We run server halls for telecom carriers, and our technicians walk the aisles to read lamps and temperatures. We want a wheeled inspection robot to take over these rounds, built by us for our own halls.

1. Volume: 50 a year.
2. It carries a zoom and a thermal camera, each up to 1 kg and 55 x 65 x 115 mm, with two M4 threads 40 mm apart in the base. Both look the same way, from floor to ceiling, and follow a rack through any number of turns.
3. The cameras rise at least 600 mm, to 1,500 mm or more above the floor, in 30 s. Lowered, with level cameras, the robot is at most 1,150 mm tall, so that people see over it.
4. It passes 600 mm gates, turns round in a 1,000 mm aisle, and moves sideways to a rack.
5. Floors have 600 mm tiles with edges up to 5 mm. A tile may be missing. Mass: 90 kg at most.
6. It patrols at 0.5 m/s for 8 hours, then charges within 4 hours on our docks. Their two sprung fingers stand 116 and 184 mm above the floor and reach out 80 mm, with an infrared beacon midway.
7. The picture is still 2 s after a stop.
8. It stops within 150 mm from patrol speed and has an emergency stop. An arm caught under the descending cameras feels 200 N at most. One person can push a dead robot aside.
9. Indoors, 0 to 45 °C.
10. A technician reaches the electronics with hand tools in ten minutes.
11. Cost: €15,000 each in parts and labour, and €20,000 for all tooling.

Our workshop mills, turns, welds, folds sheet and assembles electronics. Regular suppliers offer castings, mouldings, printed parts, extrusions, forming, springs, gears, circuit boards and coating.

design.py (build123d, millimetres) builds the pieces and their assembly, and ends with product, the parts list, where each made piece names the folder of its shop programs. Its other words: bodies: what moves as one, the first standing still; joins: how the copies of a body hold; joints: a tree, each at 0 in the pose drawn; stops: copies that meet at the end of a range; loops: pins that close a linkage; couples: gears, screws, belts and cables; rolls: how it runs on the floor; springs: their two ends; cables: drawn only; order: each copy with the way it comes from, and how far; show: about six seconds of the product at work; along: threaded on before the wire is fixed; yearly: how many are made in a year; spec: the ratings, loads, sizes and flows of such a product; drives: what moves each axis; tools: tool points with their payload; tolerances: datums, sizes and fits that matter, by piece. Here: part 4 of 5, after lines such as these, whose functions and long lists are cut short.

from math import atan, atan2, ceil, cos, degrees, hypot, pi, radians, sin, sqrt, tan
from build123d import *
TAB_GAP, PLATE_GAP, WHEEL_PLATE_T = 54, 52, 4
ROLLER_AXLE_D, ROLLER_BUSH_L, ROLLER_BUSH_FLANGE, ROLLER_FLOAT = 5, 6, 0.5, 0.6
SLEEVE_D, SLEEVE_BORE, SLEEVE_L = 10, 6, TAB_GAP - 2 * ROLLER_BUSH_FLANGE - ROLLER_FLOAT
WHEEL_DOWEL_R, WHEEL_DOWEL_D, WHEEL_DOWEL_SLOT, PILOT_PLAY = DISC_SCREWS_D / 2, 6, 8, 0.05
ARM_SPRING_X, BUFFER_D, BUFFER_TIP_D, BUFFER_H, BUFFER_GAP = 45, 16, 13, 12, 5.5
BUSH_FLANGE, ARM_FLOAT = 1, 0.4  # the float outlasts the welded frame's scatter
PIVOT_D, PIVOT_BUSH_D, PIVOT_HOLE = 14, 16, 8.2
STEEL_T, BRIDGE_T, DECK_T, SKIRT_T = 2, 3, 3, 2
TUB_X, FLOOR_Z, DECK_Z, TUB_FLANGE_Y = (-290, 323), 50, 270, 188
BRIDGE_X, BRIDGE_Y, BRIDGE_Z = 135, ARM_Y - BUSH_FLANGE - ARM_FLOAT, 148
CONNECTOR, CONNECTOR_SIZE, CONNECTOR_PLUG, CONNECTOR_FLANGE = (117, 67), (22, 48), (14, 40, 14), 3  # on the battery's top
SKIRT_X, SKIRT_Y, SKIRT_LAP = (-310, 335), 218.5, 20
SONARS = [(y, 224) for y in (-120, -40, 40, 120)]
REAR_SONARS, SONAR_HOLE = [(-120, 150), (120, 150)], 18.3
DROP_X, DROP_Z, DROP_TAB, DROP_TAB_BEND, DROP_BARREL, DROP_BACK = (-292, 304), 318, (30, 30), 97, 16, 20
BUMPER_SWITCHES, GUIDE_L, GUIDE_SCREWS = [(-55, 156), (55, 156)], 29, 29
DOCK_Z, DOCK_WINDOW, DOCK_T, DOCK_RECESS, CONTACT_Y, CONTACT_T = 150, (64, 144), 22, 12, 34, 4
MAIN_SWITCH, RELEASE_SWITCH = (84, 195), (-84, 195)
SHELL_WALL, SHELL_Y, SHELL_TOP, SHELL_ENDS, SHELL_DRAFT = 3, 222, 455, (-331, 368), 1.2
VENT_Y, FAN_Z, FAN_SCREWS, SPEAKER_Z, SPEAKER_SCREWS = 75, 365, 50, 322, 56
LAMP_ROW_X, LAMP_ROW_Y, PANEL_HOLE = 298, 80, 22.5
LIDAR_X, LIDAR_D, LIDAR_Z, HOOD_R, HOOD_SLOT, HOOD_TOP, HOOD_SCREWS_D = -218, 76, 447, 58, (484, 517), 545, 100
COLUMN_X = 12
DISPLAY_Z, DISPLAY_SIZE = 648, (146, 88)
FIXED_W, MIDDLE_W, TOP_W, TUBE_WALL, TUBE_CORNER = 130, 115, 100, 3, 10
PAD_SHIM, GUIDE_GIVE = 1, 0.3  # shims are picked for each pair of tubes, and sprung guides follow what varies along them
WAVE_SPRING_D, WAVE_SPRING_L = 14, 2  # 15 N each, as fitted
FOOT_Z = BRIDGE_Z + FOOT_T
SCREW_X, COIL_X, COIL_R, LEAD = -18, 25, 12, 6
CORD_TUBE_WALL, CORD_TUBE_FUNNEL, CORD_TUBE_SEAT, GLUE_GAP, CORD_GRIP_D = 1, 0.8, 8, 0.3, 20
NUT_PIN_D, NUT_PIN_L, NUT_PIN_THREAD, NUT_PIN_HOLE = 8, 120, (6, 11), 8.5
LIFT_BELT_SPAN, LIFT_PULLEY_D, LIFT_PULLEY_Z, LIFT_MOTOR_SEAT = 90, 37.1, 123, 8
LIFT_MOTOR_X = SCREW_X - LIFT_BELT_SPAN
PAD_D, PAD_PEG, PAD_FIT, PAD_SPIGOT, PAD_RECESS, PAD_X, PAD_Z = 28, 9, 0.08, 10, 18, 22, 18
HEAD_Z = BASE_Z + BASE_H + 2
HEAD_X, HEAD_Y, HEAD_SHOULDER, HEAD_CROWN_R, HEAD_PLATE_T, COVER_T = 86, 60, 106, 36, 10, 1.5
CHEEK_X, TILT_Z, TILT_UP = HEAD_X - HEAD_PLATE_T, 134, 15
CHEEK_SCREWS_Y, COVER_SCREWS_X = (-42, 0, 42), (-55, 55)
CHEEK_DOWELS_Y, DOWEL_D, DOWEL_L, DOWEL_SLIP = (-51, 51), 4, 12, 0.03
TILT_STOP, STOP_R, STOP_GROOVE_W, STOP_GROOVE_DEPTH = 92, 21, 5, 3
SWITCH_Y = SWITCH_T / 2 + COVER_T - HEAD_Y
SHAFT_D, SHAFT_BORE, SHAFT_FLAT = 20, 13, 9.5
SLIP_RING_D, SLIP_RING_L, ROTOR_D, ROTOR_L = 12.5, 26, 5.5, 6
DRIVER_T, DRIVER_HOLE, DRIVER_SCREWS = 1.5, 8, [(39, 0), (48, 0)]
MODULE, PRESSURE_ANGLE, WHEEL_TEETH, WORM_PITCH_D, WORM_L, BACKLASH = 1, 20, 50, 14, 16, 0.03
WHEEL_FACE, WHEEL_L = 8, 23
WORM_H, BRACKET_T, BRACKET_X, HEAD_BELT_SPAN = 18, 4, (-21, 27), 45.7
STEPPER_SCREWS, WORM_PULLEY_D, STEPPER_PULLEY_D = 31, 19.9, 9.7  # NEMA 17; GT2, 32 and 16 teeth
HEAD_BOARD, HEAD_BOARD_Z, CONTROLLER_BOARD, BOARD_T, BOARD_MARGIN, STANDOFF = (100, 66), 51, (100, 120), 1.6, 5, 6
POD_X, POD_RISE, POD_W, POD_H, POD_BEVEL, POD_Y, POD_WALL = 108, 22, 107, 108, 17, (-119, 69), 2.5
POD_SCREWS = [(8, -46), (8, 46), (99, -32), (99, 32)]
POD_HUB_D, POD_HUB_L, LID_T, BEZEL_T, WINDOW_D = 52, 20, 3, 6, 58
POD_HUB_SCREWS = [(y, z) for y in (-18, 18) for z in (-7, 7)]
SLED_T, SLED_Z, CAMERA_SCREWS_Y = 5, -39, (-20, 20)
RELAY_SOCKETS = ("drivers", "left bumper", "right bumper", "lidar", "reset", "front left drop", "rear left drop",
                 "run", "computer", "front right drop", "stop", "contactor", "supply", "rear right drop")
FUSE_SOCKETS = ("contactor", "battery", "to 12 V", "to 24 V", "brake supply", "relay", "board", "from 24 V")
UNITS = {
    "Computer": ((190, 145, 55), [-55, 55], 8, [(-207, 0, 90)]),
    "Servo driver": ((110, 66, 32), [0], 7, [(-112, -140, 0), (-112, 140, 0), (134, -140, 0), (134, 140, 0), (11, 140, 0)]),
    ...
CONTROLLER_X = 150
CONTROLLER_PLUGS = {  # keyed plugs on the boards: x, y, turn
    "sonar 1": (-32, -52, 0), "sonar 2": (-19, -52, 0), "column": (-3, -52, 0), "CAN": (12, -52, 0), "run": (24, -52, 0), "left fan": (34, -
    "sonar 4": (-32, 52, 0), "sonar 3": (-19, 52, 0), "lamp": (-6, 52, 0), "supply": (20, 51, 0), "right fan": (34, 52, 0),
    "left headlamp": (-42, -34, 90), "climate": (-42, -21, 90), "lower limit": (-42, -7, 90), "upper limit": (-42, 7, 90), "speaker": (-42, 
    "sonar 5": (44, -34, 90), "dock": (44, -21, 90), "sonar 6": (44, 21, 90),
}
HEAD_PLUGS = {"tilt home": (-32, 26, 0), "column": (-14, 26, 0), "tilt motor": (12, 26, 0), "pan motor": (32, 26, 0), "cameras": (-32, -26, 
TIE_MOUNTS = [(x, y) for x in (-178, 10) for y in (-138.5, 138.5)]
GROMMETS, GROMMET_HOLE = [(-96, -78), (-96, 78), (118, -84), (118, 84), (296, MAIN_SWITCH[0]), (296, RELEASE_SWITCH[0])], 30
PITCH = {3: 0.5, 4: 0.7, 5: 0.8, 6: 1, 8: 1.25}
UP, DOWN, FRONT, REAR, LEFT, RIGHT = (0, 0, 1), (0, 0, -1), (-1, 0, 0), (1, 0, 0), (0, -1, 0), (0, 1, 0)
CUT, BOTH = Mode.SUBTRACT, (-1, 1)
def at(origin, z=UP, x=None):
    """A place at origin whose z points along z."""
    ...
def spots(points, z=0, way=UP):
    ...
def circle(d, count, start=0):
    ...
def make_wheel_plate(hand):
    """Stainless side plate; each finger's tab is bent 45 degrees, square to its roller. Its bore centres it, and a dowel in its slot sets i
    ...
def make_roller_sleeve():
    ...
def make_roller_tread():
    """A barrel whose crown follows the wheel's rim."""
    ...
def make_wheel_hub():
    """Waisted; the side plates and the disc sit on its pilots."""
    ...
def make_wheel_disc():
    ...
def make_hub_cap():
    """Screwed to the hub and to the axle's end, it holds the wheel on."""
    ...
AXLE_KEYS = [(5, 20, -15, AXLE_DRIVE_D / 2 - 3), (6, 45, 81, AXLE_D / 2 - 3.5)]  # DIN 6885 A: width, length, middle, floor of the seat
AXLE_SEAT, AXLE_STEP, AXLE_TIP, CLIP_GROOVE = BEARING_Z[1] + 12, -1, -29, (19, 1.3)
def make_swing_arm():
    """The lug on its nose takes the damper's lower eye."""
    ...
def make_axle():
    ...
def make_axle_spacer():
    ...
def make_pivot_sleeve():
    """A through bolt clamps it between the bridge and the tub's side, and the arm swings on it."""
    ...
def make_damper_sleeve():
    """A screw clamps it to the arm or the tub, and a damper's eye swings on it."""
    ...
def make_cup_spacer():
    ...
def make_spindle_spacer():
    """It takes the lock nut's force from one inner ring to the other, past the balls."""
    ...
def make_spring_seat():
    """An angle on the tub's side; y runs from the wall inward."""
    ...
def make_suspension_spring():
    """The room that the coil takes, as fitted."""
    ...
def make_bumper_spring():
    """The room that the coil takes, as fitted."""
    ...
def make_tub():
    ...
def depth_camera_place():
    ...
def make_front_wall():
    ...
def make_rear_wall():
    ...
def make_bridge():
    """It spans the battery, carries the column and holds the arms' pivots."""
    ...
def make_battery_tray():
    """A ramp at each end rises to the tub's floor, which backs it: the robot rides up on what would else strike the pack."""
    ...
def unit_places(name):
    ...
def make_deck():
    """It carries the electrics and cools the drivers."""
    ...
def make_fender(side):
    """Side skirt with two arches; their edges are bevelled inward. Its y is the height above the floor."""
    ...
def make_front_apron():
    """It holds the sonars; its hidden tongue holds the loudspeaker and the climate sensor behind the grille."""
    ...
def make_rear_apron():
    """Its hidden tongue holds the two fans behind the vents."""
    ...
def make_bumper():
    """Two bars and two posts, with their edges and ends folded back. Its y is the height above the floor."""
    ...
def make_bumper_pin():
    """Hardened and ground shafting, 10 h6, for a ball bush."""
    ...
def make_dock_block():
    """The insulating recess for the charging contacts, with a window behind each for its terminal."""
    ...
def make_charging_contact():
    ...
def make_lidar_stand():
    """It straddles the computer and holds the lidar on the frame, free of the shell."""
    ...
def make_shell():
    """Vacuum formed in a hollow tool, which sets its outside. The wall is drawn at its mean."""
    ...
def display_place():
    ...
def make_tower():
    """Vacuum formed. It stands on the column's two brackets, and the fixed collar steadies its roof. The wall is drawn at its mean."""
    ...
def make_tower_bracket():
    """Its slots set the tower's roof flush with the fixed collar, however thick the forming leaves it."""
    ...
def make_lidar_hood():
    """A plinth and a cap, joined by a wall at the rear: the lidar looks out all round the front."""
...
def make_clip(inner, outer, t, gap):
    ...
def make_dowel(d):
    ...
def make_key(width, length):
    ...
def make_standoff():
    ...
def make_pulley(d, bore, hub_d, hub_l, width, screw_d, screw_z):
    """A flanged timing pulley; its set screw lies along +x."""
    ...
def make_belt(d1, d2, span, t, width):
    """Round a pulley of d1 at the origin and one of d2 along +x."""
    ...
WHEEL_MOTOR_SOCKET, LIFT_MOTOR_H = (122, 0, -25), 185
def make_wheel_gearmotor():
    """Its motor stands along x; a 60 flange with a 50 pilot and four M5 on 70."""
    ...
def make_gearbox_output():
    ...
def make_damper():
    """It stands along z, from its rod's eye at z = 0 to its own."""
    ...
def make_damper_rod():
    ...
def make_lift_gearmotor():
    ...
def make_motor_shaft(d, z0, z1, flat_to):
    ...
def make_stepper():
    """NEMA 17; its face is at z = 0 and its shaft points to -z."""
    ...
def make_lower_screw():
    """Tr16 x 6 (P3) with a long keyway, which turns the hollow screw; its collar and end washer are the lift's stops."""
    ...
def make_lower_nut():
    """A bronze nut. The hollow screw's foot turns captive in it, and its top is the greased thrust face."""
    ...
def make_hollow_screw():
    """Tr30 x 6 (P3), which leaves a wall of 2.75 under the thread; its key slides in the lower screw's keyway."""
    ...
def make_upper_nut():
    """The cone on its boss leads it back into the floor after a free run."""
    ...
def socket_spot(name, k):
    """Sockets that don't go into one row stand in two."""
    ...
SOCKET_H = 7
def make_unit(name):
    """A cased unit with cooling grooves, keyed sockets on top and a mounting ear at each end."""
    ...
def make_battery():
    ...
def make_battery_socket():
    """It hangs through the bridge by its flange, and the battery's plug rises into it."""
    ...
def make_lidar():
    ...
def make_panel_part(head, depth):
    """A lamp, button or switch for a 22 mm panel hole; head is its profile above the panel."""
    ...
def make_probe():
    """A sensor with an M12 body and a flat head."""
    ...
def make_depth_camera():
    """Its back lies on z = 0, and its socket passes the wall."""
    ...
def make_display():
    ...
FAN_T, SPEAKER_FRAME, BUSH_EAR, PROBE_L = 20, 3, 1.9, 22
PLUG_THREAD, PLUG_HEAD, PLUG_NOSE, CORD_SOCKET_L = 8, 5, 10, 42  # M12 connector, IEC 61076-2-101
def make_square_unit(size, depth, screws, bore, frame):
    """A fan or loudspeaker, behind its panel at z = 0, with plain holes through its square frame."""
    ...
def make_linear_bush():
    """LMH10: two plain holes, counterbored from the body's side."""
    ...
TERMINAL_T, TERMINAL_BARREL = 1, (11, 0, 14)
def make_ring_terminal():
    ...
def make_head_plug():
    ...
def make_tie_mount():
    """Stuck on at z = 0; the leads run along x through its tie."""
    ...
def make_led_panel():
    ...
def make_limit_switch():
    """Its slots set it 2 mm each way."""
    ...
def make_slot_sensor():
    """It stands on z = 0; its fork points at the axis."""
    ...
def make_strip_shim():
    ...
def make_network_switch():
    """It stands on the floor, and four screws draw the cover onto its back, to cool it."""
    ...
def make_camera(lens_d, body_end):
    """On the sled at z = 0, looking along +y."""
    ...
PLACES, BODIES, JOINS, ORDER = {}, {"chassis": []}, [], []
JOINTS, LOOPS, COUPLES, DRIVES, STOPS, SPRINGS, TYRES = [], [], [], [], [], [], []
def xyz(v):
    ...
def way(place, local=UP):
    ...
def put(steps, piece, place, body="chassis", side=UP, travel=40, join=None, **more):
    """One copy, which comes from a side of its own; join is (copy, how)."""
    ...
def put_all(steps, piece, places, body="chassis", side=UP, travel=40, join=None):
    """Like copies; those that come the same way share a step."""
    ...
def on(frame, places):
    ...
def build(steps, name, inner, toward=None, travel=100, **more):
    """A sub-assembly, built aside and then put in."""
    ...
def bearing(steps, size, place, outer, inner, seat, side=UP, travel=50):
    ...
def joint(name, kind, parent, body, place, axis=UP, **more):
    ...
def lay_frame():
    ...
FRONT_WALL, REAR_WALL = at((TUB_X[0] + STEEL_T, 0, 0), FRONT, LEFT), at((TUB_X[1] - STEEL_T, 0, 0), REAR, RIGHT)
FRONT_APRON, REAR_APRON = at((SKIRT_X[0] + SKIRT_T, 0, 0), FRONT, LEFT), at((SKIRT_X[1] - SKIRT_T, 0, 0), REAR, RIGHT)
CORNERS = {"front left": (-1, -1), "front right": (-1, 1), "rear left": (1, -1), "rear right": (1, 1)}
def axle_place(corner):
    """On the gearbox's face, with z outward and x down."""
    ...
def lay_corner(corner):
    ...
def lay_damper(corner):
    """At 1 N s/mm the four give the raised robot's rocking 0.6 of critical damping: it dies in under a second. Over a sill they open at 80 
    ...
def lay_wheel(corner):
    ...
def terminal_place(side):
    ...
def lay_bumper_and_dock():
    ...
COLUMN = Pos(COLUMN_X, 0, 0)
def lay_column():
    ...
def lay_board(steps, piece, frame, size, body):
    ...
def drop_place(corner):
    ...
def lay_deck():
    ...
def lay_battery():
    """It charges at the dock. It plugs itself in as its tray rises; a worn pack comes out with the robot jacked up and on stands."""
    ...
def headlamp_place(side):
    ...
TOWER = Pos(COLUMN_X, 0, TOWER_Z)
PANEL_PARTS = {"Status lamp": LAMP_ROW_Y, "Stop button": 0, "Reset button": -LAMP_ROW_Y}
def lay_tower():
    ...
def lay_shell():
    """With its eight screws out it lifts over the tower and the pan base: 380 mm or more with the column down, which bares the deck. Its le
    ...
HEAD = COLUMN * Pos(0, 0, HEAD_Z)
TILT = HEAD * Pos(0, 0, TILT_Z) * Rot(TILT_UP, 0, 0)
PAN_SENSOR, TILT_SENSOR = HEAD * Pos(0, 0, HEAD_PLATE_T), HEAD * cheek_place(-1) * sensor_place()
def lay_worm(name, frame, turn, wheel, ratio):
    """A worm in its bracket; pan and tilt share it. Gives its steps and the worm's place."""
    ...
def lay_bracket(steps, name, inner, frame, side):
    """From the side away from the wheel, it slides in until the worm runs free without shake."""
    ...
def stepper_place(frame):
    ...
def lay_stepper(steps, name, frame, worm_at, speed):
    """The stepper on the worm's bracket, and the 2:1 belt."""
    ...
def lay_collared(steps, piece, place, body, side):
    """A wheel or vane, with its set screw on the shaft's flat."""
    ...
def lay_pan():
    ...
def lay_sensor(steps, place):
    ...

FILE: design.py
def lay_tilt():
    shaft_steps, axis = [], TILT * at((0, 0, 0), REAR, RIGHT)
    shaft = put(shaft_steps, "Tilt shaft", axis, "pods", None)
    wheel = lay_collared(shaft_steps, "Worm wheel", axis * Pos(0, 0, CHEEK_X - WHEEL_L), "pods", UP)
    lay_collared(shaft_steps, "Home vane", axis * Pos(0, 0, -CHEEK_X), "pods", DOWN)
    for side in (1, -1):
        steps, frame = [], HEAD * cheek_place(side)
        cheek = put(steps, "Drive cheek" if side > 0 else "Board cheek", frame, "head", None)
        JOINS.append([bearing(steps, "6804", frame * Pos(0, TILT_Z, 0), "head", "pods", cheek, DOWN), shaft, "press"])
        if side > 0:
            build(steps, "tilt shaft", shaft_steps, FRONT, 40)
            turn = 180 + 360 * (TILT_UP * WHEEL_TEETH / 360 % 1)
            inner, worm_at = lay_worm("tilt", HEAD * TILT_DRIVE, turn, wheel, WHEEL_TEETH)
            lay_bracket(steps, "tilt", inner, HEAD * TILT_DRIVE, -1)
            lay_stepper(steps, "tilt", HEAD * TILT_DRIVE, worm_at, 40)
            build(ORDER, "drive cheek", steps, path=[[DOWEL_L / 2 + 2, 0, 0], [0, 0, 130]])
        else:
            lay_board(steps, "Head board", HEAD_BOARD_PLACE, HEAD_BOARD, "head")
            build(ORDER, "board cheek", steps, FRONT, 60)
        put_all(ORDER, "Button screw M4x20", on(frame, spots([(y, HEAD_PLATE_T / 2) for y in CHEEK_SCREWS_Y], HEAD_PLATE_T)), "head")
    lay_sensor(ORDER, TILT_SENSOR)
    put(ORDER, "Head cover", HEAD, "head", travel=175)
    put_all(ORDER, "Button screw M3x8", on(HEAD, [at((x, side * HEAD_Y, HEAD_PLATE_T / 2), (0, side, 0)) for side in BOTH for x in COVER_SCREWS_X]), "head")
    put_all(ORDER, "Button screw M3x6", on(HEAD, back_screws()), "head")
    joint("tilt", "hinge", "head", "pods", axis, range=[side * TILT_STOP - TILT_UP for side in BOTH])


HEAD_BOARD_PLACE = HEAD * at((-CHEEK_X, 0, HEAD_BOARD_Z), REAR, RIGHT)


def camera_place(side):
    return TILT * Pos(side * (POD_X + POD_W / 2), 0, POD_RISE + SLED_Z + SLED_T)

def lay_pod(side):
    steps, inner, outward, kind = [], [], (side, 0, 0), "Zoom" if side > 0 else "Thermal"
    hub_at = TILT * at((side * POD_X, 0, 0), outward, (0, side, 0))
    put(ORDER, "V-ring seal", hub_at * Pos(0, 0, HEAD_X - POD_X), "pods", join=("Tilt shaft-1", "press"))
    put(steps, f"{kind} pod tube", TILT * at((side * POD_X, POD_Y[0], POD_RISE), RIGHT, FRONT), "pods", None)
    sled = put(inner, "Camera sled", TILT * at((side * (POD_X + POD_WALL), 0, POD_RISE + SLED_Z), (0, -side, 0), outward), "pods", None)
    put(inner, f"{kind} camera", camera_place(side), "pods")
    put_all(inner, "Button screw M4x12", on(camera_place(side), spots([(0, y) for y in CAMERA_SCREWS_Y], -SLED_T, DOWN)), "pods")
    build(steps, f"{kind.lower()} camera", inner, way(TILT, RIGHT), 130)
    put(steps, "Cable sleeve", hub_at, "pods", None, join=(sled, "press"), path=[way(hub_at, (0, 0, 9)), way(TILT, (0, -140, 0))])
    hub = put(steps, "Pod hub", hub_at, "pods", DOWN)
    pin = put(steps, "Dowel", hub_at * Pos(0, STOP_R, HEAD_X - POD_X - STOP_GROOVE_DEPTH + 0.5), "pods", DOWN, join=(hub, "press"))
    STOPS.append({"joint": "tilt", "at": side * TILT_STOP - TILT_UP, "between": [pin, "Drive cheek-1" if side > 0 else "Board cheek-1"]})
    put_all(steps, "Cap screw M4x20", on(hub_at, spots(POD_HUB_SCREWS, 7.5 - POD_HUB_L, DOWN)), "pods")
    lid_at, bezel_at = [TILT * at((side * POD_X, y, POD_RISE), toward, outward) for y, toward in zip(POD_Y, (LEFT, RIGHT))]
    inner = []
    bezel = put(inner, "Pod bezel", bezel_at, "pods", None)
    put(inner, f"{kind} window", bezel_at * Pos(POD_W / 2, 0, 0), "pods", DOWN, join=(bezel, "glue"))
    build(steps, f"{kind.lower()} bezel", inner, way(bezel_at), 20)
    put_all(steps, "Black screw M4x16", on(bezel_at, spots(POD_SCREWS, BEZEL_T)), "pods")
    build(ORDER, f"{kind.lower()} pod", steps, outward, 40)
    put(ORDER, "Set screw M6x16", hub_at * at((0, -SHAFT_FLAT - 16, -POD_HUB_L / 2), LEFT), "pods", travel=20)
    put(ORDER, "Pod lid", lid_at, "pods")
    put_all(ORDER, "Black screw M4x12", on(lid_at, spots(POD_SCREWS, LID_T)), "pods")


lay_frame()
lay_bumper_and_dock()
for corner in CORNERS:
    lay_corner(corner)
    lay_damper(corner)
lay_column()
lay_deck()
lay_battery()
for corner in CORNERS:
    lay_wheel(corner)
lay_tower()
lay_shell()
lay_pan()
lay_tilt()
for side in BOTH:
    lay_pod(side)


# ---------------------------------------------------------------- cables
# A terminal is a place whose z points out of it.

CABLES, BEND = [], 3.5  # bends have a radius of so many diameters
CORD_Y = 2.3  # two cords side by side in one bore
POWER, ETHERNET, SIGNAL = "red rubber", "blue rubber", "black rubber"


def ahead(terminal, length):
    return (terminal * Pos(0, 0, length)).position


def rounded_way(d, body, *nodes):
    """Points and directions along straight runs with round corners."""
    nodes = [Vector(p) for p in nodes]
    ways = [(b - a).normalized() for a, b in zip(nodes, nodes[1:])]
    points = [(nodes[0], ways[0])]
    for corner, a, b in zip(nodes[1:], ways, ways[1:]):
        half, r = radians(a.get_angle(b)) / 2, BEND * d
        if half > 0.005:
            middle = [(corner + (b - a).normalized() * (r / cos(half) - r), (a + b).normalized())] * (half > 0.4)
            points += [(corner - a * (r * tan(half)), a), *middle, (corner + b * (r * tan(half)), b)]
    points.append((nodes[-1], ways[-1]))
    return [[body, xyz(p), xyz(w)] for k, (p, w) in enumerate(points) if not k or (p - points[k - 1][0]).length > 0.5]


def cable(d, finish, *stretches):
    """Stretches of (body, corners); from one to the next it hangs free."""
    CABLES.append({"d": d, "finish": finish, "through": [point for body, *nodes in stretches for point in rounded_way(d, body, *nodes)]})


def over(z, *points):
    return [(p.position.X, p.position.Y, z) if isinstance(p, Location) else (*p, z) for p in points]


def link(d, finish, a, b, z, *via):
    """Between two upright terminals, at a height."""
    cable(d, finish, ("chassis", a.position, *over(z, a, *via, b), b.position))


def socket(name, k, copy=0):
    return unit_places(name)[copy] * Pos(*socket_spot(name, k), UNITS[name][0][2] + SOCKET_H)


def driver(axis, k):
    return socket("Servo driver", k, [*CORNERS, "lift"].index(axis))


def relay(name):
    return socket("Safety relay", RELAY_SOCKETS.index(name))


def fuse(name):
    return socket("Fuse block", FUSE_SOCKETS.index(name))


def plug(name):
    return Pos(CONTROLLER_X, 0, DECK_Z + DECK_T + STANDOFF + BOARD_T) * Pos(*CONTROLLER_PLUGS[name][:2], 0)


def in_grommet(k, clock):
    """Round the motor's cable, which runs in the middle."""
    return tuple(g + c for g, c in zip(GROMMETS[k], circle(16, 12)[clock]))


def wire_power():
    (x, y), top, switch = CONNECTOR, BRIDGE_Z + CONNECTOR_FLANGE, REAR_WALL * Pos(*MAIN_SWITCH, STEEL_T - 36)
    cable(8, POWER, ("chassis", (x, MAIN_SWITCH[0], top), (x, *MAIN_SWITCH), switch.position))
    link(8, POWER, Pos(*GROMMETS[4], MAIN_SWITCH[1] + 10), fuse("battery"), 376)
    minus, plus = [(terminal_place(side) * Pos(*TERMINAL_BARREL)).position for side in BOTH]
    cable(5, POWER, ("chassis", (x, y - 18, top), *over(plus.Z, (x, y - 18), (x + 14, plus.Y)), plus))
    cable(5, SIGNAL, ("chassis", (x, y - 4, top), *over(172, (x, y - 4), (x + 28, plus.Y), (244, plus.Y)), (272, minus.Y, minus.Z), minus))
    link(8, POWER, fuse("contactor"), socket("Contactor", 3), 366)
    link(6, POWER, socket("Contactor", 0), driver("rear left", 6), 360)
    link(6, POWER, socket("Contactor", 2), driver("rear right", 6), 382, (196, 0))
    link(6, POWER, driver("rear left", 0), driver("front left", 6), 352, (50, -166), (-28, -166))
    link(6, POWER, driver("rear right", 0), driver("lift", 6), 338)
    link(6, POWER, driver("lift", 0), driver("front right", 6), 338)
    link(5, POWER, fuse("to 12 V"), socket("Converter", 2), 392, (100, -92))
    link(5, POWER, fuse("to 24 V"), socket("Rail converter", 1), 340)
    link(5, POWER, socket("Rail converter", 0), fuse("from 24 V"), 366)
    link(4, POWER, fuse("board"), plug("supply"), 338, (186, 72))
    link(3, POWER, fuse("relay"), relay("supply"), 334, (208, 30), (208, -96), (280, -96))
    link(3, POWER, fuse("brake supply"), socket("Brake supply", 1), 328)
    link(4, POWER, socket("Converter", 0), socket("Computer", 2), 366, (-60, -104))
    link(4, POWER, socket("Converter", 1), socket("Router", 1), 400, (158, -84))


def wire_drives():
    for k, (corner, (end, _)) in enumerate(CORNERS.items()):
        motor, grommet = axle_place(corner) * Rot(0, 0, 180) * Pos(*WHEEL_MOTOR_SOCKET), GROMMETS[k]
        turn = ahead(motor, 24)
        cable(6, SIGNAL, (corner + " arm", motor.position, turn, turn - (end * 20, 0, 8)), ("chassis", *over(DECK_Z - 4, grommet), *over(345, grommet, driver(corner, 3)), driver(corner, 3).position))
    link(6, SIGNAL, COLUMN * Pos(LIFT_MOTOR_X, 0, BRIDGE_Z + LIFT_MOTOR_SEAT + LIFT_MOTOR_H), driver("lift", 3), 374, (-64, 98))
    # CAN
    link(4, SIGNAL, socket("Computer", 0), driver("front left", 1), 354)
    link(4, SIGNAL, driver("front left", 5), driver("front right", 1), 384)
    for a, b in (("front right", "lift"), ("lift", "rear right")):
        link(4, SIGNAL, driver(a, 5), driver(b, 1), 352)
    link(4, SIGNAL, driver("rear right", 5), driver("rear left", 5), 356)
    link(4, SIGNAL, driver("rear left", 1), plug("CAN"), 334)
    # The safety chain: two channels of safe torque off from one end, the brake release from the other
    link(4, SIGNAL, relay("drivers"), driver("rear left", 4), 326, (166, -166))
    for a, b in (("rear left", "front left"), ("lift", "front right"), ("rear right", "lift")):
        link(4, SIGNAL, driver(a, 2), driver(b, 4), 360, *[(74, -176), (-54, -176)] * (a == "rear left"))
    link(4, SIGNAL, driver("front left", 2), driver("front right", 2), 402)
    link(4, SIGNAL, driver("rear right", 4), socket("Brake supply", 2), 408, (200, 100))
    key, grommet, end = REAR_WALL * at((*RELEASE_SWITCH, STEEL_T - 36), DOWN), in_grommet(5, 0), socket("Brake supply", 0)
    cable(3, SIGNAL, ("chassis", key.position, ahead(key, 30), *over(240, grommet), *over(330, grommet, end), end.position))


def under_deck(lane, k, clock, z, end, level=254, via=()):
    """Rearward along the tub's side, up through a grommet and across to a terminal."""
    grommet = in_grommet(k, clock)
    return [*over(level, (-226, lane), (grommet[0] - 22, lane), grommet), *over(z, grommet, *via, end), end.position]


def wire_sensors():
    for k, ((y, z), lane, clock) in enumerate(zip(SONARS, (-136, -132, 132, 136), (8, 7, 5, 4))):
        start = Vector(SKIRT_X[0] + 14, y, z)
        cable(3, SIGNAL, ("chassis", start, (-276, y, z), *under_deck(lane, 2 + (y > 0), clock, 298 + k % 2 * 4, plug(f"sonar {k + 1}"))))
    for k, (y, z) in enumerate(BUMPER_SWITCHES):
        x = -254 + 6 * k
        cable(3, SIGNAL, ("chassis", (TUB_X[0] + 20, y, z), (x, y, z), (x, -141 - 4 * k, 228), *under_deck(-141 - 4 * k, 2, 10 + k, 324 + 4 * k, relay(("left bumper", "right bumper")[k]))))
    for corner, z, via in zip(CORNERS, (368, 368, 362, 362), ([(240, -196)], [(100, 196), (204, 84), (204, -80)], [], [(305, 120), (305, -100)])):
        start, end = drop_place(corner) * Pos(0, 0, DROP_BACK), relay(corner + " drop")
        cable(3, SIGNAL, ("chassis", start.position, *over(z, start * Pos(0, 0, z - start.position.Z), *via, end), end.position))
    camera, lane = FRONT_WALL * depth_camera_place() * at((0, 0, -10), DOWN), TIE_MOUNTS[1][1]
    cable(4, SIGNAL, ("chassis", camera.position, ahead(camera, 22), (-258, 80, 140), (-262, lane, 200), (-262, lane, 261), *under_deck(lane, 1, 6, 356, socket("Computer", 7), 261)))
    rear = [(REAR_WALL * at((y, z, STEEL_T - 14), DOWN), in_grommet(4 + (y < 0), 3 if y > 0 else 9), f"sonar {5 + (y > 0)}") for y, z in REAR_SONARS]
    for (start, grommet, name), z in zip([*rear, (REAR_WALL * at((0, DOCK_Z, -DOCK_RECESS - PROBE_L), DOWN), in_grommet(5, 3), "dock")], (296, 296, 301)):
        lane, end = 100 if grommet[1] > 0 else -98, plug(name)
        cable(3, SIGNAL, ("chassis", start.position, ahead(start, 30), *over(235, grommet), *over(z, grommet, (272, lane), (208, lane), end), end.position))
    for piece, depth, end, z, *loop in (("Stop button", 46, relay("stop"), 394, (230, -40), (215, -185), (270, -190)), ("Reset button", 34, relay("reset"), 402, (190, -100), (190, -175)),
                                        ("Status lamp", 26, plug("lamp"), 417, (200, -30), (120, -30))):  # with slack for lifting the shell
        link(3, SIGNAL, Pos(LAMP_ROW_X, PANEL_PARTS[piece], SHELL_TOP - depth), end, z, *loop)
    link(3, SIGNAL, relay("contactor"), socket("Contactor", 1), 350, (258, -90))
    link(3, POWER, relay("run"), plug("run"), 318)
    link(5, ETHERNET, relay("computer"), socket("Computer", 1), 372, (180, -110), (-150, -110))
    for name, z, up in (("lower limit", LIMIT_Z[0] + LIMIT_BODY[1], 304), ("upper limit", LIMIT_Z[1] + LIMIT_BODY[0], 330)):
        link(3, SIGNAL, COLUMN * Pos(FIXED_W / 2 + 4, 0, z), plug(name), up)
    for side, hand in zip(BOTH, ("left", "right")):
        lamp, fan = headlamp_place(side) * at((0, -28, 2 - HEADLAMP_DEPTH), DOWN), Vector(SKIRT_X[1] - SKIRT_T - 20, side * (VENT_Y - 24), FAN_Z - 20)
        end = plug(hand + " headlamp")
        cable(3, SIGNAL, ("chassis", lamp.position, ahead(lamp, 30), *over(322, (-250, side * 190), (72, side * 190), (72, side * 104), end), end.position))
        end = plug(hand + " fan")
        cable(3, SIGNAL, ("chassis", fan, *over(fan.Z, (200, fan.Y), end), end.position))
    link(3, SIGNAL, FRONT_APRON * Pos(0, SPEAKER_Z + 32.5, -9), plug("speaker"), 396, (-70, 84), (84, 84))
    probe = (FRONT_APRON * Pos(62, SPEAKER_Z, SKIRT_T - 12)).position
    cable(3, SIGNAL, ("chassis", probe, probe + (12, 0, 0), *over(378, (probe.X + 12, probe.Y), (-70, -80), (84, -80), plug("climate")), plug("climate").position))
    lidar, screen = Pos(LIDAR_X, 0, LIDAR_Z - 12), TOWER * display_place() * at((-45, 6 - DISPLAY_SIZE[1] / 2, -6), LEFT)
    cable(5, ETHERNET, ("chassis", lidar.position, *over(410, lidar), *over(365, socket("Computer", 4)), socket("Computer", 4).position))
    link(3, SIGNAL, lidar * Pos(0, -5, 0), relay("lidar"), 386, (-170, -40), (-170, -182), (215, -182))
    cable(5, SIGNAL, ("chassis", screen.position, ahead(screen, 50), (-62, 45, 490), *over(366, (-62, 45), socket("Computer", 5)), socket("Computer", 5).position))
    link(5, ETHERNET, socket("Computer", 6), socket("Router", 0), 390, (-120, 110), (190, 110))


def coil(body, z0, z1, turns, side):
    """Half of a spring cord's coil, in eighths of a turn; it opens and closes in its first and last turn."""
    def point(turn):
        r = CORD_Y + (COIL_R - CORD_Y) * sin(pi / 2 * min(1, turn, turns - turn)) ** 2
        return Vector(COLUMN_X + COIL_X - side * r * sin(2 * pi * turn), side * r * cos(2 * pi * turn), z0 + (z1 - z0) * turn / turns)

    return [[body, xyz(point(k / 8)), xyz((point(k / 8 + 0.001) - point(k / 8 - 0.001)).normalized())] for k in range(8 * turns + 1)]


def head_plug(name):
    return HEAD_BOARD_PLACE * Pos(*HEAD_PLUGS[name][:2], STANDOFF + BOARD_T)


def switch_port(z):
    return HEAD * at((5, SWITCH_Y, z), FRONT)


def in_head(*points):
    return [(HEAD * Pos(*p)).position for p in points]


def wire_column():
    """Two spring cords, wound into each other, rise in the cord tubes to one socket under the spindle."""
    x, socket_z = COLUMN_X + COIL_X, HEAD_Z + SPINDLE_TIP - PLUG_HEAD - CORD_SOCKET_L
    for side, finish, clock, z, end, via in ((1, POWER, 2, 316, plug("column"), []), (-1, ETHERNET, 4, 372, socket("Computer", 3), [(70, -72), (-70, -72)])):
        y, grommet = side * CORD_Y, in_grommet(2, clock)
        below = rounded_way(4, "chassis", end.position, *over(z, end, *via[::-1], grommet), *over(236 + 4 * side, grommet, (151, y)), *over(131, (151, y), (x, y)), (x, y, FOOT_Z))
        stretched = [[body, [x, y, height], list(UP)] for body, height in (("chassis", FOOT_Z + 235), ("top stage", socket_z - 275))]
        cord = [*coil("chassis", FOOT_Z + 15, FOOT_Z + 220, 4, side), *stretched, *coil("top stage", socket_z - 260, socket_z - 55, 4, side)]
        CABLES.append({"d": 4, "finish": finish, "through": [*below, *cord, ["top stage", [COLUMN_X, y, socket_z], list(UP)]]})
    supply, port, lead = head_plug("column"), switch_port(71), 2.5
    for side, finish, *way_on in ((1, POWER, *in_head((-34, -3, 76)), ahead(supply, 18), supply.position), (-1, ETHERNET, *in_head((-14, -28, 73)), ahead(port, 19), port.position)):
        y = side * (lead + 0.2) / 2  # the slip ring's own leads
        cable(lead, finish, ("top stage", *in_head((0, y, SPINDLE_TIP + PLUG_THREAD), (0, y, SPINDLE_END - SLIP_RING_L))))
        cable(lead, finish, ("head", *in_head((0, y, SPINDLE_END + ROTOR_L), (0, y, 76)), *way_on))


def wire_head():
    def join(d, finish, a, run, b, back, *via):
        cable(d, finish, ("head", a.position, ahead(a, run), *in_head(*via), ahead(b, back), b.position))

    join(3, POWER, head_plug("cameras"), 20, switch_port(22), 20)
    join(3, SIGNAL, stepper_place(HEAD * PAN_DRIVE) * at((-26, 0, 28), FRONT), 13, head_plug("pan motor"), 18, (-50, 32, 113))
    join(3, SIGNAL, stepper_place(HEAD * TILT_DRIVE) * at((-26, 0, 28), FRONT), 22, head_plug("tilt motor"), 24)
    join(2, SIGNAL, PAN_SENSOR * at((-31, 0, 9), FRONT), 12, head_plug("pan home"), 12)
    join(2, SIGNAL, TILT_SENSOR * at((-31, 0, 9), FRONT), 9, head_plug("tilt home"), 20, (-48, -32, 94))
    zoom, thermal = [SHAFT_WINDOW[0] - side * 8 for side in (1, -1)]
    loops = {  # each camera's lead lies in a loop that pays out over the tilt's range
        1: (40, zoom, [(zoom, SWITCH_Y, 40), (zoom, 48, 44), (zoom, 48, 96), (zoom, 28, 98)]),
        -1: (56, thermal, [(thermal, SWITCH_Y, 56), (thermal, 44, 60), (thermal, 44, 104), (thermal, 29, 104)])}
    for side, (z, x, loop) in loops.items():
        window = [(TILT * Pos(*p)).position for p in ((x, side * CORD_Y, -16), (x, side * CORD_Y, 0), (side * (POD_X + POD_W / 2 - 26), side * CORD_Y, 0))]
        cable(4, ETHERNET, ("head", switch_port(z).position, *in_head(*loop)), ("pods", *window))


wire_power()
wire_drives()
wire_sensors()
wire_column()
wire_head()


def copies(piece, shape):
    return [place * shape for place in PLACES[piece]]


if __name__ == "__main__":
    assembly = Compound(children=[
        *copies("Tub", make_tub()),  # Tub
        *copies("Bridge", make_bridge()),  # Bridge
        *copies("Front wall", make_front_wall()),  # Front wall
        *copies("Rear wall", make_rear_wall()),  # Rear wall
        *copies("Battery tray", make_battery_tray()),  # Battery tray
        *copies("Deck", make_deck()),  # Deck
        *copies("Left fender", make_fender(-1)),  # Left fender
        *copies("Right fender", make_fender(1)),  # Right fender
        *copies("Front apron", make_front_apron()),  # Front apron
        *copies("Rear apron", make_rear_apron()),  # Rear apron
        *copies("Bumper", make_bumper()),  # Bumper
        *copies("Bumper pin", make_bumper_pin()),  # Bumper pin
        *copies("Bumper spring", make_bumper_spring()),  # Bumper spring
        *copies("Dock block", make_dock_block()),  # Dock block
        *copies("Charging contact", make_charging_contact()),  # Charging contact
        *copies("Lidar stand", make_lidar_stand()),  # Lidar stand
        *copies("Swing arm", make_swing_arm()),  # Swing arm
        *copies("Pivot sleeve", make_pivot_sleeve()),  # Pivot sleeve
        *copies("Damper sleeve", make_damper_sleeve()),  # Damper sleeve
        *copies("Axle", make_axle()),  # Axle
        *copies("Axle spacer", make_axle_spacer()),  # Axle spacer
        *copies("Spring seat", make_spring_seat()),  # Spring seat
        *copies("Suspension spring", make_suspension_spring()),  # Suspension spring
        *copies("Wheel hub", make_wheel_hub()),  # Wheel hub
        *copies("Right-hand wheel plate", make_wheel_plate(1)),  # Right-hand wheel plate
        *copies("Left-hand wheel plate", make_wheel_plate(-1)),  # Left-hand wheel plate
        *copies("Wheel disc", make_wheel_disc()),  # Wheel disc
        *copies("Hub cap", make_hub_cap()),  # Hub cap
        *copies("Roller sleeve", make_roller_sleeve()),  # Roller sleeve
        *copies("Roller tread", make_roller_tread()),  # Roller tread
        *copies("Shell", make_shell()),  # Shell
        *copies("Tower", make_tower()),  # Tower
        *copies("Tower bracket", make_tower_bracket()),  # Tower bracket
        *copies("Lidar hood", make_lidar_hood()),  # Lidar hood
        *copies("Headlamp housing", make_headlamp_housing()),  # Headlamp housing
        *copies("Headlamp lens", make_headlamp_lens()),  # Headlamp lens
        *copies("Column foot", make_column_foot()),  # Column foot
        *copies("Bearing retainer", make_bearing_retainer()),  # Bearing retainer
        *copies("Fixed tube", make_fixed_tube()),  # Fixed tube
        *copies("Middle tube", make_middle_tube()),  # Middle tube
        *copies("Top tube", make_top_tube()),  # Top tube
        *copies("Middle tube floor", make_middle_floor()),  # Middle tube floor
        *copies("Top tube floor", make_top_floor()),  # Top tube floor
        *copies("Top plate", make_top_plate()),  # Top plate
        *copies("Guide pad", make_guide_pad()),  # Guide pad
        *copies("Guide strip", make_guide_strip()),  # Guide strip
        *copies("Sprung pad", make_sprung_pad()),  # Sprung pad
        *copies("Sprung strip", make_guide_strip(GUIDE_GIVE)),  # Sprung strip
        *copies("Inner cord tube", make_cord_tube("Inner")),  # Inner cord tube
        *copies("Middle cord tube", make_cord_tube("Middle")),  # Middle cord tube
        *copies("Outer cord tube", make_cord_tube("Outer")),  # Outer cord tube
        *copies("Fixed collar", make_fixed_collar()),  # Fixed collar
        *copies("Middle collar", make_middle_collar()),  # Middle collar
        *copies("Column brace", make_column_brace()),  # Column brace
        *copies("Pan base", make_pan_base()),  # Pan base
        *copies("Pan spindle", make_pan_spindle()),  # Pan spindle
        *copies("Bearing cup", make_bearing_cup()),  # Bearing cup
        *copies("Cup spacer", make_cup_spacer()),  # Cup spacer
        *copies("Spindle spacer", make_spindle_spacer()),  # Spindle spacer
        *copies("Slip ring driver", make_slip_ring_driver()),  # Slip ring driver
        *copies("Head floor", make_head_floor()),  # Head floor
        *copies("Drive cheek", make_cheek(1)),  # Drive cheek
        *copies("Board cheek", make_cheek(-1)),  # Board cheek
        *copies("Head cover", make_head_cover()),  # Head cover
        *copies("Worm bracket", make_worm_bracket()),  # Worm bracket
        *copies("Worm", make_worm()),  # Worm
        *copies("Worm wheel", make_worm_wheel()),  # Worm wheel
        *copies("Home vane", make_home_vane()),  # Home vane
        *copies("Tilt shaft", make_tilt_shaft()),  # Tilt shaft
        *copies("Pod hub", make_pod_hub()),  # Pod hub
        *copies("Zoom pod tube", make_pod_tube(1)),  # Zoom pod tube
        *copies("Thermal pod tube", make_pod_tube(-1)),  # Thermal pod tube
        *copies("Pod lid", make_pod_lid()),  # Pod lid
        *copies("Pod bezel", make_pod_bezel()),  # Pod bezel
        *copies("Camera sled", make_camera_sled()),  # Camera sled
        *copies("Controller board", make_controller_board()),  # Controller board
        *copies("Head board", make_head_board()),  # Head board
        *copies("Wheel gearmotor", make_wheel_gearmotor()),  # Wheel gearmotor
        *copies("Wheel gearbox output", make_gearbox_output()),  # Wheel gearbox output
        *copies("Damper", make_damper()),  # Damper
        *copies("Damper rod", make_damper_rod()),  # Damper rod
        *copies("Lift gearmotor", make_lift_gearmotor()),  # Lift gearmotor
        *copies("Lift gearmotor shaft", make_motor_shaft(14, LIFT_PULLEY_Z - BRIDGE_Z - LIFT_MOTOR_SEAT, 19.9, -12)),  # Lift gearmotor shaft
        *copies("Lower lift screw", make_lower_screw()),  # Lower lift screw
        *copies("Lower lift nut", make_lower_nut()),  # Lower lift nut
        *copies("Hollow lift screw", make_hollow_screw()),  # Hollow lift screw
        *copies("Upper lift nut", make_upper_nut()),  # Upper lift nut
        *copies("Lift screw pulley", make_pulley(LIFT_PULLEY_D, 10, 0, 0, 16, 4, 9)),  # Lift screw pulley
        *copies("Lift motor pulley", make_pulley(LIFT_PULLEY_D, 14, 0, 0, 16, 4, 9)),  # Lift motor pulley
        *copies("Lift belt", make_belt(LIFT_PULLEY_D, LIFT_PULLEY_D, LIFT_BELT_SPAN, 2, 15)),  # Lift belt
        *copies("Stepper", make_stepper()),  # Stepper
        *copies("Stepper shaft", make_motor_shaft(5, -22, 19.9, -4)),  # Stepper shaft
        *copies("Worm pulley", make_pulley(WORM_PULLEY_D, 8, 18, 8, 7, 3, 4.5)),  # Worm pulley
        *copies("Stepper pulley", make_pulley(STEPPER_PULLEY_D, 5, 13, 8, 7, 3, 4.5)),  # Stepper pulley
        *copies("Head belt", make_belt(WORM_PULLEY_D, STEPPER_PULLEY_D, HEAD_BELT_SPAN, 1, 6)),  # Head belt
        *copies("Bearing 6004 inner ring", make_race(20, 27, 0, 12)),  # Bearing 6004 inner ring
        *copies("Bearing 6004 outer ring", make_race(27.6, 42, 0, 12)),  # Bearing 6004 outer ring
        *copies("Bearing 6804 inner ring", make_race(20, 23.8, 0, 7)),  # Bearing 6804 inner ring
        *copies("Bearing 6804 outer ring", make_race(24.4, 32, 0, 7)),  # Bearing 6804 outer ring
        *copies("Bearing 7001 inner ring", make_race(12, 17.1, 0, 8)),  # Bearing 7001 inner ring
        *copies("Bearing 7001 outer ring", make_race(17.7, 28, 0, 8)),  # Bearing 7001 outer ring
        *copies("Bearing F698 inner ring", make_race(8, 11.4, -4.5, 1.5)),  # Bearing F698 inner ring
        *copies("Bearing F698 outer ring", make_round((12, -4.5), (19, -4.5), (19, 0), (22, 0), (22, 1.5), (12, 1.5))),  # Bearing F698 outer ring
        *copies("Pivot bush", make_bush(PIVOT_D + 0.02, PIVOT_BUSH_D, 17, 22, BUSH_FLANGE)),  # Pivot bush
        *copies("Roller bush", make_bush(ROLLER_AXLE_D + 0.04, SLEEVE_BORE, ROLLER_BUSH_L, SLEEVE_D, ROLLER_BUSH_FLANGE)),  # Roller bush
        *copies("Linear bush", make_linear_bush()),  # Linear bush
        *copies("Stop washer", make_ring(5.3, 15, 0, 1.2)),  # Stop washer
        *copies("Pad shim", make_ring(PAD_SPIGOT + 0.15, 24, 0, PAD_SHIM)),  # Pad shim
        *copies("Strip shim", make_strip_shim()),  # Strip shim
        *copies("Wave spring", make_ring(PAD_SPIGOT + 0.2, WAVE_SPRING_D, 0, WAVE_SPRING_L)),  # Wave spring
        *copies("Ring terminal", make_ring_terminal()),  # Ring terminal
        *copies("Cable tie mount", make_tie_mount()),  # Cable tie mount
        *copies("Nut M4", make_nut(4, 7, 3.2)),  # Nut M4
        *copies("V-ring seal", make_round((26, 0), (27.5, 0), (24, 2), (27, 2), (27, 5), (19.3, 5), (19.3, 2), (22, 2))),  # V-ring seal
        *copies("Rubber buffer", make_round((0, -8), (6, -8), (6, 0), (BUFFER_D, 0), (BUFFER_TIP_D, BUFFER_H, 1), (0, BUFFER_H))),  # Rubber buffer
        *copies("Battery", make_battery()),  # Battery
        *copies("Battery socket", make_battery_socket()),  # Battery socket
        *copies("Computer", make_unit("Computer")),  # Computer
        *copies("Servo driver", make_unit("Servo driver")),  # Servo driver
        *copies("Converter", make_unit("Converter")),  # Converter
        *copies("Rail converter", make_unit("Rail converter")),  # Rail converter
        *copies("Router", make_unit("Router")),  # Router
        *copies("Safety relay", make_unit("Safety relay")),  # Safety relay
        *copies("Contactor", make_unit("Contactor")),  # Contactor
        *copies("Fuse block", make_unit("Fuse block")),  # Fuse block
        *copies("Brake supply", make_unit("Brake supply")),  # Brake supply
        *copies("Lidar", make_lidar()),  # Lidar
        *copies("Sonar", make_round((0, -14), (18, -14), (18, 0), (23, 0), (21, 2), (15, 2), (15, 1.5), (0, 1.5))),  # Sonar
        *copies("Sonar nut", make_nut(18, 24, 4)),  # Sonar nut
        *copies("Cable sleeve", make_round((9, 0), (13.4, 0), (13.4, POD_WALL + SLED_T), (17, POD_WALL + SLED_T), (17, 9), (9, 9))),  # Cable sleeve

        *copies("Bumper switch", make_round((0, -20), (12, -20), (12, 0), (18, 0), (18, 4), (12, 4), (12, 16), (0, 16))),  # Bumper switch
        *copies("Climate sensor", make_round((0, -12), (12, -12), (12, 0), (17, 0), (17, 3), (12, 3), (12, 12, 2), (0, 12))),  # Climate sensor
        *copies("Drop sensor", make_round((0, -DROP_BARREL), (18, -DROP_BARREL), (18, 0), (23, 0), (23, 4), (18, 4), (18, DROP_BACK, 3), (0, DROP_BACK))),  # Drop sensor
        *copies("Depth camera", make_depth_camera()),  # Depth camera
        *copies("Dock receiver", make_probe()),  # Dock receiver
        *copies("Limit switch", make_limit_switch()),  # Limit switch
        *copies("Home sensor", make_slot_sensor()),  # Home sensor
        *copies("Network switch", make_network_switch()),  # Network switch
        *copies("Zoom camera", make_camera(48, 35)),  # Zoom camera
        *copies("Thermal camera", make_camera(40, 28)),  # Thermal camera
        *copies("Zoom window", make_ring(0, WINDOW_D, 0, 3)),  # Zoom window
        *copies("Thermal window", make_ring(0, WINDOW_D, 0, 3)),  # Thermal window
        *copies("Display", make_display()),  # Display
        *copies("Headlamp LED panel", make_led_panel()),  # Headlamp LED panel
        *copies("Status lamp", make_panel_part([(54, 0), (54, 8), (50, 9), (50, 42, 24), (0, 42)], 26)),  # Status lamp
        *copies("Stop button", make_panel_part([(22, 4), (28, 4), (28, 10), (20, 10), (20, 13), (34, 13), (34, 22, 5), (0, 23)], 46)),  # Stop button
        *copies("Stop button collar", make_round((22.3, 0), (48, 0), (46, 4), (22.3, 4))),  # Stop button collar
        *copies("Reset button", make_panel_part([(30, 0), (28, 4), (20, 4), (20, 5), (0, 5)], 34)),  # Reset button
        *copies("Main switch", make_panel_part([(34, 0), (34, 4), (22, 4), (20, 12), (0, 12)], 36)),  # Main switch
        *copies("Brake release switch", make_panel_part([(29, 0), (27, 5), (0, 5)], 36)),  # Brake release switch
        *copies("Panel nut", make_nut(22, 27, 5)),  # Panel nut
        *copies("Fan", make_square_unit(60, FAN_T, FAN_SCREWS, 17, FAN_T)),  # Fan
        *copies("Loudspeaker", make_square_unit(66, 18, SPEAKER_SCREWS, 6, SPEAKER_FRAME)),  # Loudspeaker
        *copies("Grommet", make_grommet(25, GROMMET_HOLE, DECK_T, 2, 35)),  # Grommet
        *copies("Rotor grommet", make_grommet(ROTOR_D - 0.4, DRIVER_HOLE, DRIVER_T, 1.5, 12)),  # Rotor grommet
        *copies("Cord grip", make_bush(8.6, CORD_GRIP_D + 0.4, 13, 26, 3)),  # Cord grip
        *copies("Slip ring", make_round((0, -SLIP_RING_L), (SLIP_RING_D, -SLIP_RING_L), (SLIP_RING_D, 0), (ROTOR_D + 0.1, 0), (ROTOR_D + 0.1, -20), (0, -20))),  # Slip ring
        *copies("Slip ring rotor", make_ring(0, ROTOR_D, -19.9, ROTOR_L)),  # Slip ring rotor
        *copies("Head plug", make_head_plug()),  # Head plug
        *copies("Cord socket", make_round((12, 0), (15, 0), (15, CORD_SOCKET_L - 10), (11, CORD_SOCKET_L), (0, CORD_SOCKET_L), (0, PLUG_NOSE + 1), (12, PLUG_NOSE + 1))),  # Cord socket
        *copies("Magnet", make_ring(0, MAGNET_D, 0, 3)),  # Magnet
        *copies("Roller axle", make_shoulder_screw(ROLLER_AXLE_D, TAB_GAP + 2 * WHEEL_PLATE_T, 4, 7, 8, 3, 2.5)),  # Roller axle
        *copies("Pivot screw", make_screw("ISO4762", 8, 60)),  # Pivot screw
        *copies("Nut pin", make_shoulder_screw(NUT_PIN_D, NUT_PIN_L, *NUT_PIN_THREAD, 13, 5.5, 4)),  # Nut pin
        *copies("Drive key", make_key(*AXLE_KEYS[0][:2])),  # Drive key
        *copies("Wheel key", make_key(*AXLE_KEYS[1][:2])),  # Wheel key
        *copies("Axle circlip", make_clip(CLIP_GROOVE[0], 25, 1.2, 3)),  # Axle circlip
        *copies("Cup circlip", make_clip(CUP_GROOVE[0] - 2 * CUP_CLIP[0], CUP_GROOVE[0], CUP_CLIP[1], 7)),  # Cup circlip
        *copies("Worm clip", make_clip(7, 14, WORM_CLIP_T, 5.8)),  # Worm clip
        *copies("Dowel", make_dowel(DOWEL_D)),  # Dowel
        *copies("Wheel dowel", make_dowel(WHEEL_DOWEL_D)),  # Wheel dowel
        *copies("Insert M4", make_ring(4, 5, -8, 0)),  # Insert M4
        *copies("Standoff", make_standoff()),  # Standoff
        *copies("Clinch nut M4", make_clinch_nut(4)),  # Clinch nut M4
        *copies("Clinch nut M5", make_clinch_nut(5)),  # Clinch nut M5
        *copies("Lock nut M4", make_nut(4, 7, 3.2, 1.8)),  # Lock nut M4
        *copies("Lock nut M5", make_nut(5, 8, 4.7, 1.5)),  # Lock nut M5
        *copies("Lock nut M8", make_nut(8, 13, 6.8, 2.4)),  # Lock nut M8
        *copies("Thin nut M12", make_nut(12, 18, 6)),  # Thin nut M12
        *copies("Lock nut M12", make_round((12, 0), (17, 0), (17, 1), (21, 1), (21, 7.5), (12, 7.5))),  # Lock nut M12
        *copies("Worm nut", make_round((8, 0), (11.4, 0), (11.4, 1), (16, 1), (16, 6.5), (8, 6.5))),  # Worm nut
        *copies("Lock nut M20", make_round((20, 0), (26, 0), (32, 1.5), (32, 6), (20, 6))),  # Lock nut M20
        *copies("Black screw M4x12, locking patch", make_screw("ISO7380", 4, 12)),  # Black screw M4x12, locking patch
        *copies("Black screw M4x16, locking patch", make_screw("ISO7380", 4, 16)),  # Black screw M4x16, locking patch
        *copies("Black screw M5x14, locking patch", make_screw("ISO7380", 5, 14)),  # Black screw M5x14, locking patch
        *copies("Button screw M3x6, locking patch", make_screw("ISO7380", 3, 6)),  # Button screw M3x6, locking patch
        *copies("Button screw M3x8, locking patch", make_screw("ISO7380", 3, 8)),  # Button screw M3x8, locking patch
        *copies("Button screw M3x10, locking patch", make_screw("ISO7380", 3, 10)),  # Button screw M3x10, locking patch
        *copies("Button screw M4x8, locking patch", make_screw("ISO7380", 4, 8)),  # Button screw M4x8, locking patch
        *copies("Button screw M4x10, locking patch", make_screw("ISO7380", 4, 10)),  # Button screw M4x10, locking patch
        *copies("Button screw M4x12, locking patch", make_screw("ISO7380", 4, 12)),  # Button screw M4x12, locking patch
        *copies("Button screw M4x20, locking patch", make_screw("ISO7380", 4, 20)),  # Button screw M4x20, locking patch
        *copies("Button screw M4x30, locking patch", make_screw("ISO7380", 4, 30)),  # Button screw M4x30, locking patch
        *copies("Button screw M5x8, locking patch", make_screw("ISO7380", 5, 8)),  # Button screw M5x8, locking patch
        *copies("Button screw M5x10, locking patch", make_screw("ISO7380", 5, 10)),  # Button screw M5x10, locking patch
        *copies("Button screw M5x12, locking patch", make_screw("ISO7380", 5, 12)),  # Button screw M5x12, locking patch
        *copies("Button screw M5x18, locking patch", make_screw("ISO7380", 5, 18)),  # Button screw M5x18, locking patch
        *copies("Button screw M5x25, locking patch", make_screw("ISO7380", 5, 25)),  # Button screw M5x25, locking patch
        *copies("Button screw M6x8, locking patch", make_screw("ISO7380", 6, 8)),  # Button screw M6x8, locking patch
        *copies("Button screw M6x16, locking patch", make_screw("ISO7380", 6, 16)),  # Button screw M6x16, locking patch
        *copies("Cap screw M4x8, locking patch", make_screw("ISO4762", 4, 8)),  # Cap screw M4x8, locking patch
        *copies("Cap screw M4x12, locking patch", make_screw("ISO4762", 4, 12)),  # Cap screw M4x12, locking patch
        *copies("Cap screw M4x16, locking patch", make_screw("ISO4762", 4, 16)),  # Cap screw M4x16, locking patch
        *copies("Cap screw M4x20, locking patch", make_screw("ISO4762", 4, 20)),  # Cap screw M4x20, locking patch
        *copies("Cap screw M4x25, locking patch", make_screw("ISO4762", 4, 25)),  # Cap screw M4x25, locking patch
        *copies("Cap screw M5x12, locking patch", make_screw("ISO4762", 5, 12)),  # Cap screw M5x12, locking patch
        *copies("Cap screw M5x50, locking patch", make_screw("ISO4762", 5, 50)),  # Cap screw M5x50, locking patch
        *copies("Cap screw M6x40, locking patch", make_screw("ISO4762", 6, 40)),  # Cap screw M6x40, locking patch
        *copies("Cap screw M8x35", make_screw("ISO4762", 8, 35)),  # Cap screw M8x35
        *copies("Set screw M3x4, locking patch", make_screw("ISO4026", 3, 4)),  # Set screw M3x4, locking patch
        *copies("Set screw M4x5, locking patch", make_screw("ISO4026", 4, 5)),  # Set screw M4x5, locking patch
        *copies("Set screw M4x10, locking patch", make_screw("ISO4026", 4, 10)),  # Set screw M4x10, locking patch
        *copies("Set screw M6x6, locking patch", make_screw("ISO4026", 6, 6)),  # Set screw M6x6, locking patch
        *copies("Set screw M6x16, locking patch", make_screw("ISO4026", 6, 16)),  # Set screw M6x16, locking patch
        *copies("Sunk screw M3x16, locking patch", make_screw("ISO10642", 3, 16)),  # Sunk screw M3x16, locking patch
        *copies("Sunk screw M3x40, locking patch", make_screw("ISO10642", 3, 40)),  # Sunk screw M3x40, locking patch
        *copies("Sunk screw M4x14, locking patch", make_screw("ISO10642", 4, 14)),  # Sunk screw M4x14, locking patch
        *copies("Sunk screw M4x16, locking patch", make_screw("ISO10642", 4, 16)),  # Sunk screw M4x16, locking patch
        *copies("Sunk screw M4x20, locking patch", make_screw("ISO10642", 4, 20)),  # Sunk screw M4x20, locking patch
        *copies("Sunk screw M5x16", make_screw("ISO10642", 5, 16)),  # Sunk screw M5x16
    ])


def made(folder, material, finish):
    return {"folder": folder, "material": material, "finish": finish, **({"threads": PLANNED_THREADS[folder]} if folder in PLANNED_THREADS else {})}


def bought(name, finish=None, material=None, grams=None, **more):
    return {"bought": name, **({"finish": finish, "material": material, "grams": grams} if finish else {}), **more}


def female(d, places, depth, pitch=None):
    return [{"male": False, "d": d, "pitch": pitch or PITCH[d], "from": xyz(place.position), "to": xyz((place * Pos(0, 0, -depth)).position)} for place in places]


def male(d, pitch, z0, z1):
    return [{"male": True, "d": d, "pitch": pitch, "from": [0, 0, z0], "to": [0, 0, z1]}]


def bearing_fit(d, z):
    """A ground seat for a lightly loaded inner ring."""
    return {"general": "ISO 2768-mK", "features": [{"at": [d / 2, 0, z + 3], "size": "js6", "ra": 0.8}]}


def screw_kind(piece):
    kind, _, size = piece.split(",")[0].split()
    standard = {"Cap": "ISO4762", "Button": "ISO7380", "Black": "ISO7380", "Sunk": "ISO10642", "Set": "ISO4026"}[kind]
    return {"bought": f"{standard} {size}", "finish": "stainless steel" if kind == "Button" else "blackened steel"}


BLACK, WHITE = "#1e1e20 paint", "#f4f4f0 paint"
PLANNED_THREADS = {
    "pan_spindle": male(SHAFT_D, 1, LOCKNUT_Z, SPINDLE_THREAD_END) + female(16, spots([(0, 0)], SPINDLE_TIP, DOWN), 10, 1.5) + female(3, [at((0, 1 - SHAFT_D / 2, SLIP_RING_SCREW_Z), LEFT)], 2.7),
    "worm": male(8, WORM_NUT_PITCH, WORM_ENDS[0], WORM_RELIEF[0]),
}
WHEEL_DRIVE = "brushless servo gearmotor 24 V 100 W, 8 N m at 100 rpm, right-angle planetary gearbox 30:1, hollow output 14, encoder 1024, brake 1 N m"
LIFT_DRIVE = "brushless servo gearmotor 24 V 80 W, 3.4 N m at 200 rpm, planetary gearbox 15:1, encoder 1024, brake 1 N m"
LIFT_SCREWS = "two-stage telescopic lead screw set, Tr16x6(P3) and Tr30x6(P3), keyed, 700 stroke, ends machined to order"
DAMPER = "hydraulic damper 15 x 30 stroke, acting both ways with no free travel, 1 N s/mm, relief valve at 80 N, bushed eyes of 8"
HEAD_DRIVE = "stepper motor NEMA 17, 34 long, 0.28 N m, 1 A"
SLIP_RING = "capsule slip ring 12.5 x 26, 12 circuits of 2 A at 48 V, for power, CAN and 100 Mbit Ethernet"

product = {
    "name": "Data centre inspection robot",
    "yearly": 50,
    "pieces": {
        "Tub": made("tub", "steel DC01", BLACK),
        "Bridge": made("bridge", "steel DC01", BLACK),
        "Front wall": made("front_wall", "steel DC01", BLACK),
        "Rear wall": made("rear_wall", "steel DC01", BLACK),
        "Battery tray": made("battery_tray", "steel DC01", BLACK),
        "Deck": made("deck", "aluminium 5052-H32", BLACK),
        "Left fender": made("left_fender", "aluminium 5052-H32", BLACK),
        "Right fender": made("right_fender", "aluminium 5052-H32", BLACK),
        "Front apron": made("front_apron", "aluminium 5052-H32", BLACK),
        "Rear apron": made("rear_apron", "aluminium 5052-H32", BLACK),
        "Bumper": made("bumper", "aluminium 5052-H32", "aluminium"),
        "Bumper pin": made("bumper_pin", "hardened shaft steel", "steel"),
        "Bumper spring": made("bumper_spring", "spring steel", "steel"),
        "Dock block": made("dock_block", "acetal (POM)", "black plastic"),
        "Charging contact": made("charging_contact", "copper", "nickel"),
        "Lidar stand": made("lidar_stand", "aluminium 5052-H32", "aluminium"),
        "Swing arm": made("swing_arm", "aluminium 6061-T6", "black anodised aluminium"),
        "Pivot sleeve": made("pivot_sleeve", "stainless steel 303", "stainless steel"),
        "Damper sleeve": made("damper_sleeve", "stainless steel 303", "stainless steel"),
        "Axle": made("axle", "steel C45", "blackened steel"),
        "Axle spacer": made("axle_spacer", "aluminium 6061-T6", "aluminium"),
        "Spring seat": made("spring_seat", "mild steel S235", "zinc steel"),
        "Suspension spring": made("suspension_spring", "spring steel", "steel"),
        "Wheel hub": made("wheel_hub", "aluminium 6061-T6", "aluminium"),
        "Right-hand wheel plate": made("right_hand_wheel_plate", "stainless steel 304", "stainless steel"),
        "Left-hand wheel plate": made("left_hand_wheel_plate", "stainless steel 304", "stainless steel"),
        "Wheel disc": made("wheel_disc", "aluminium 6061-T6", "aluminium"),
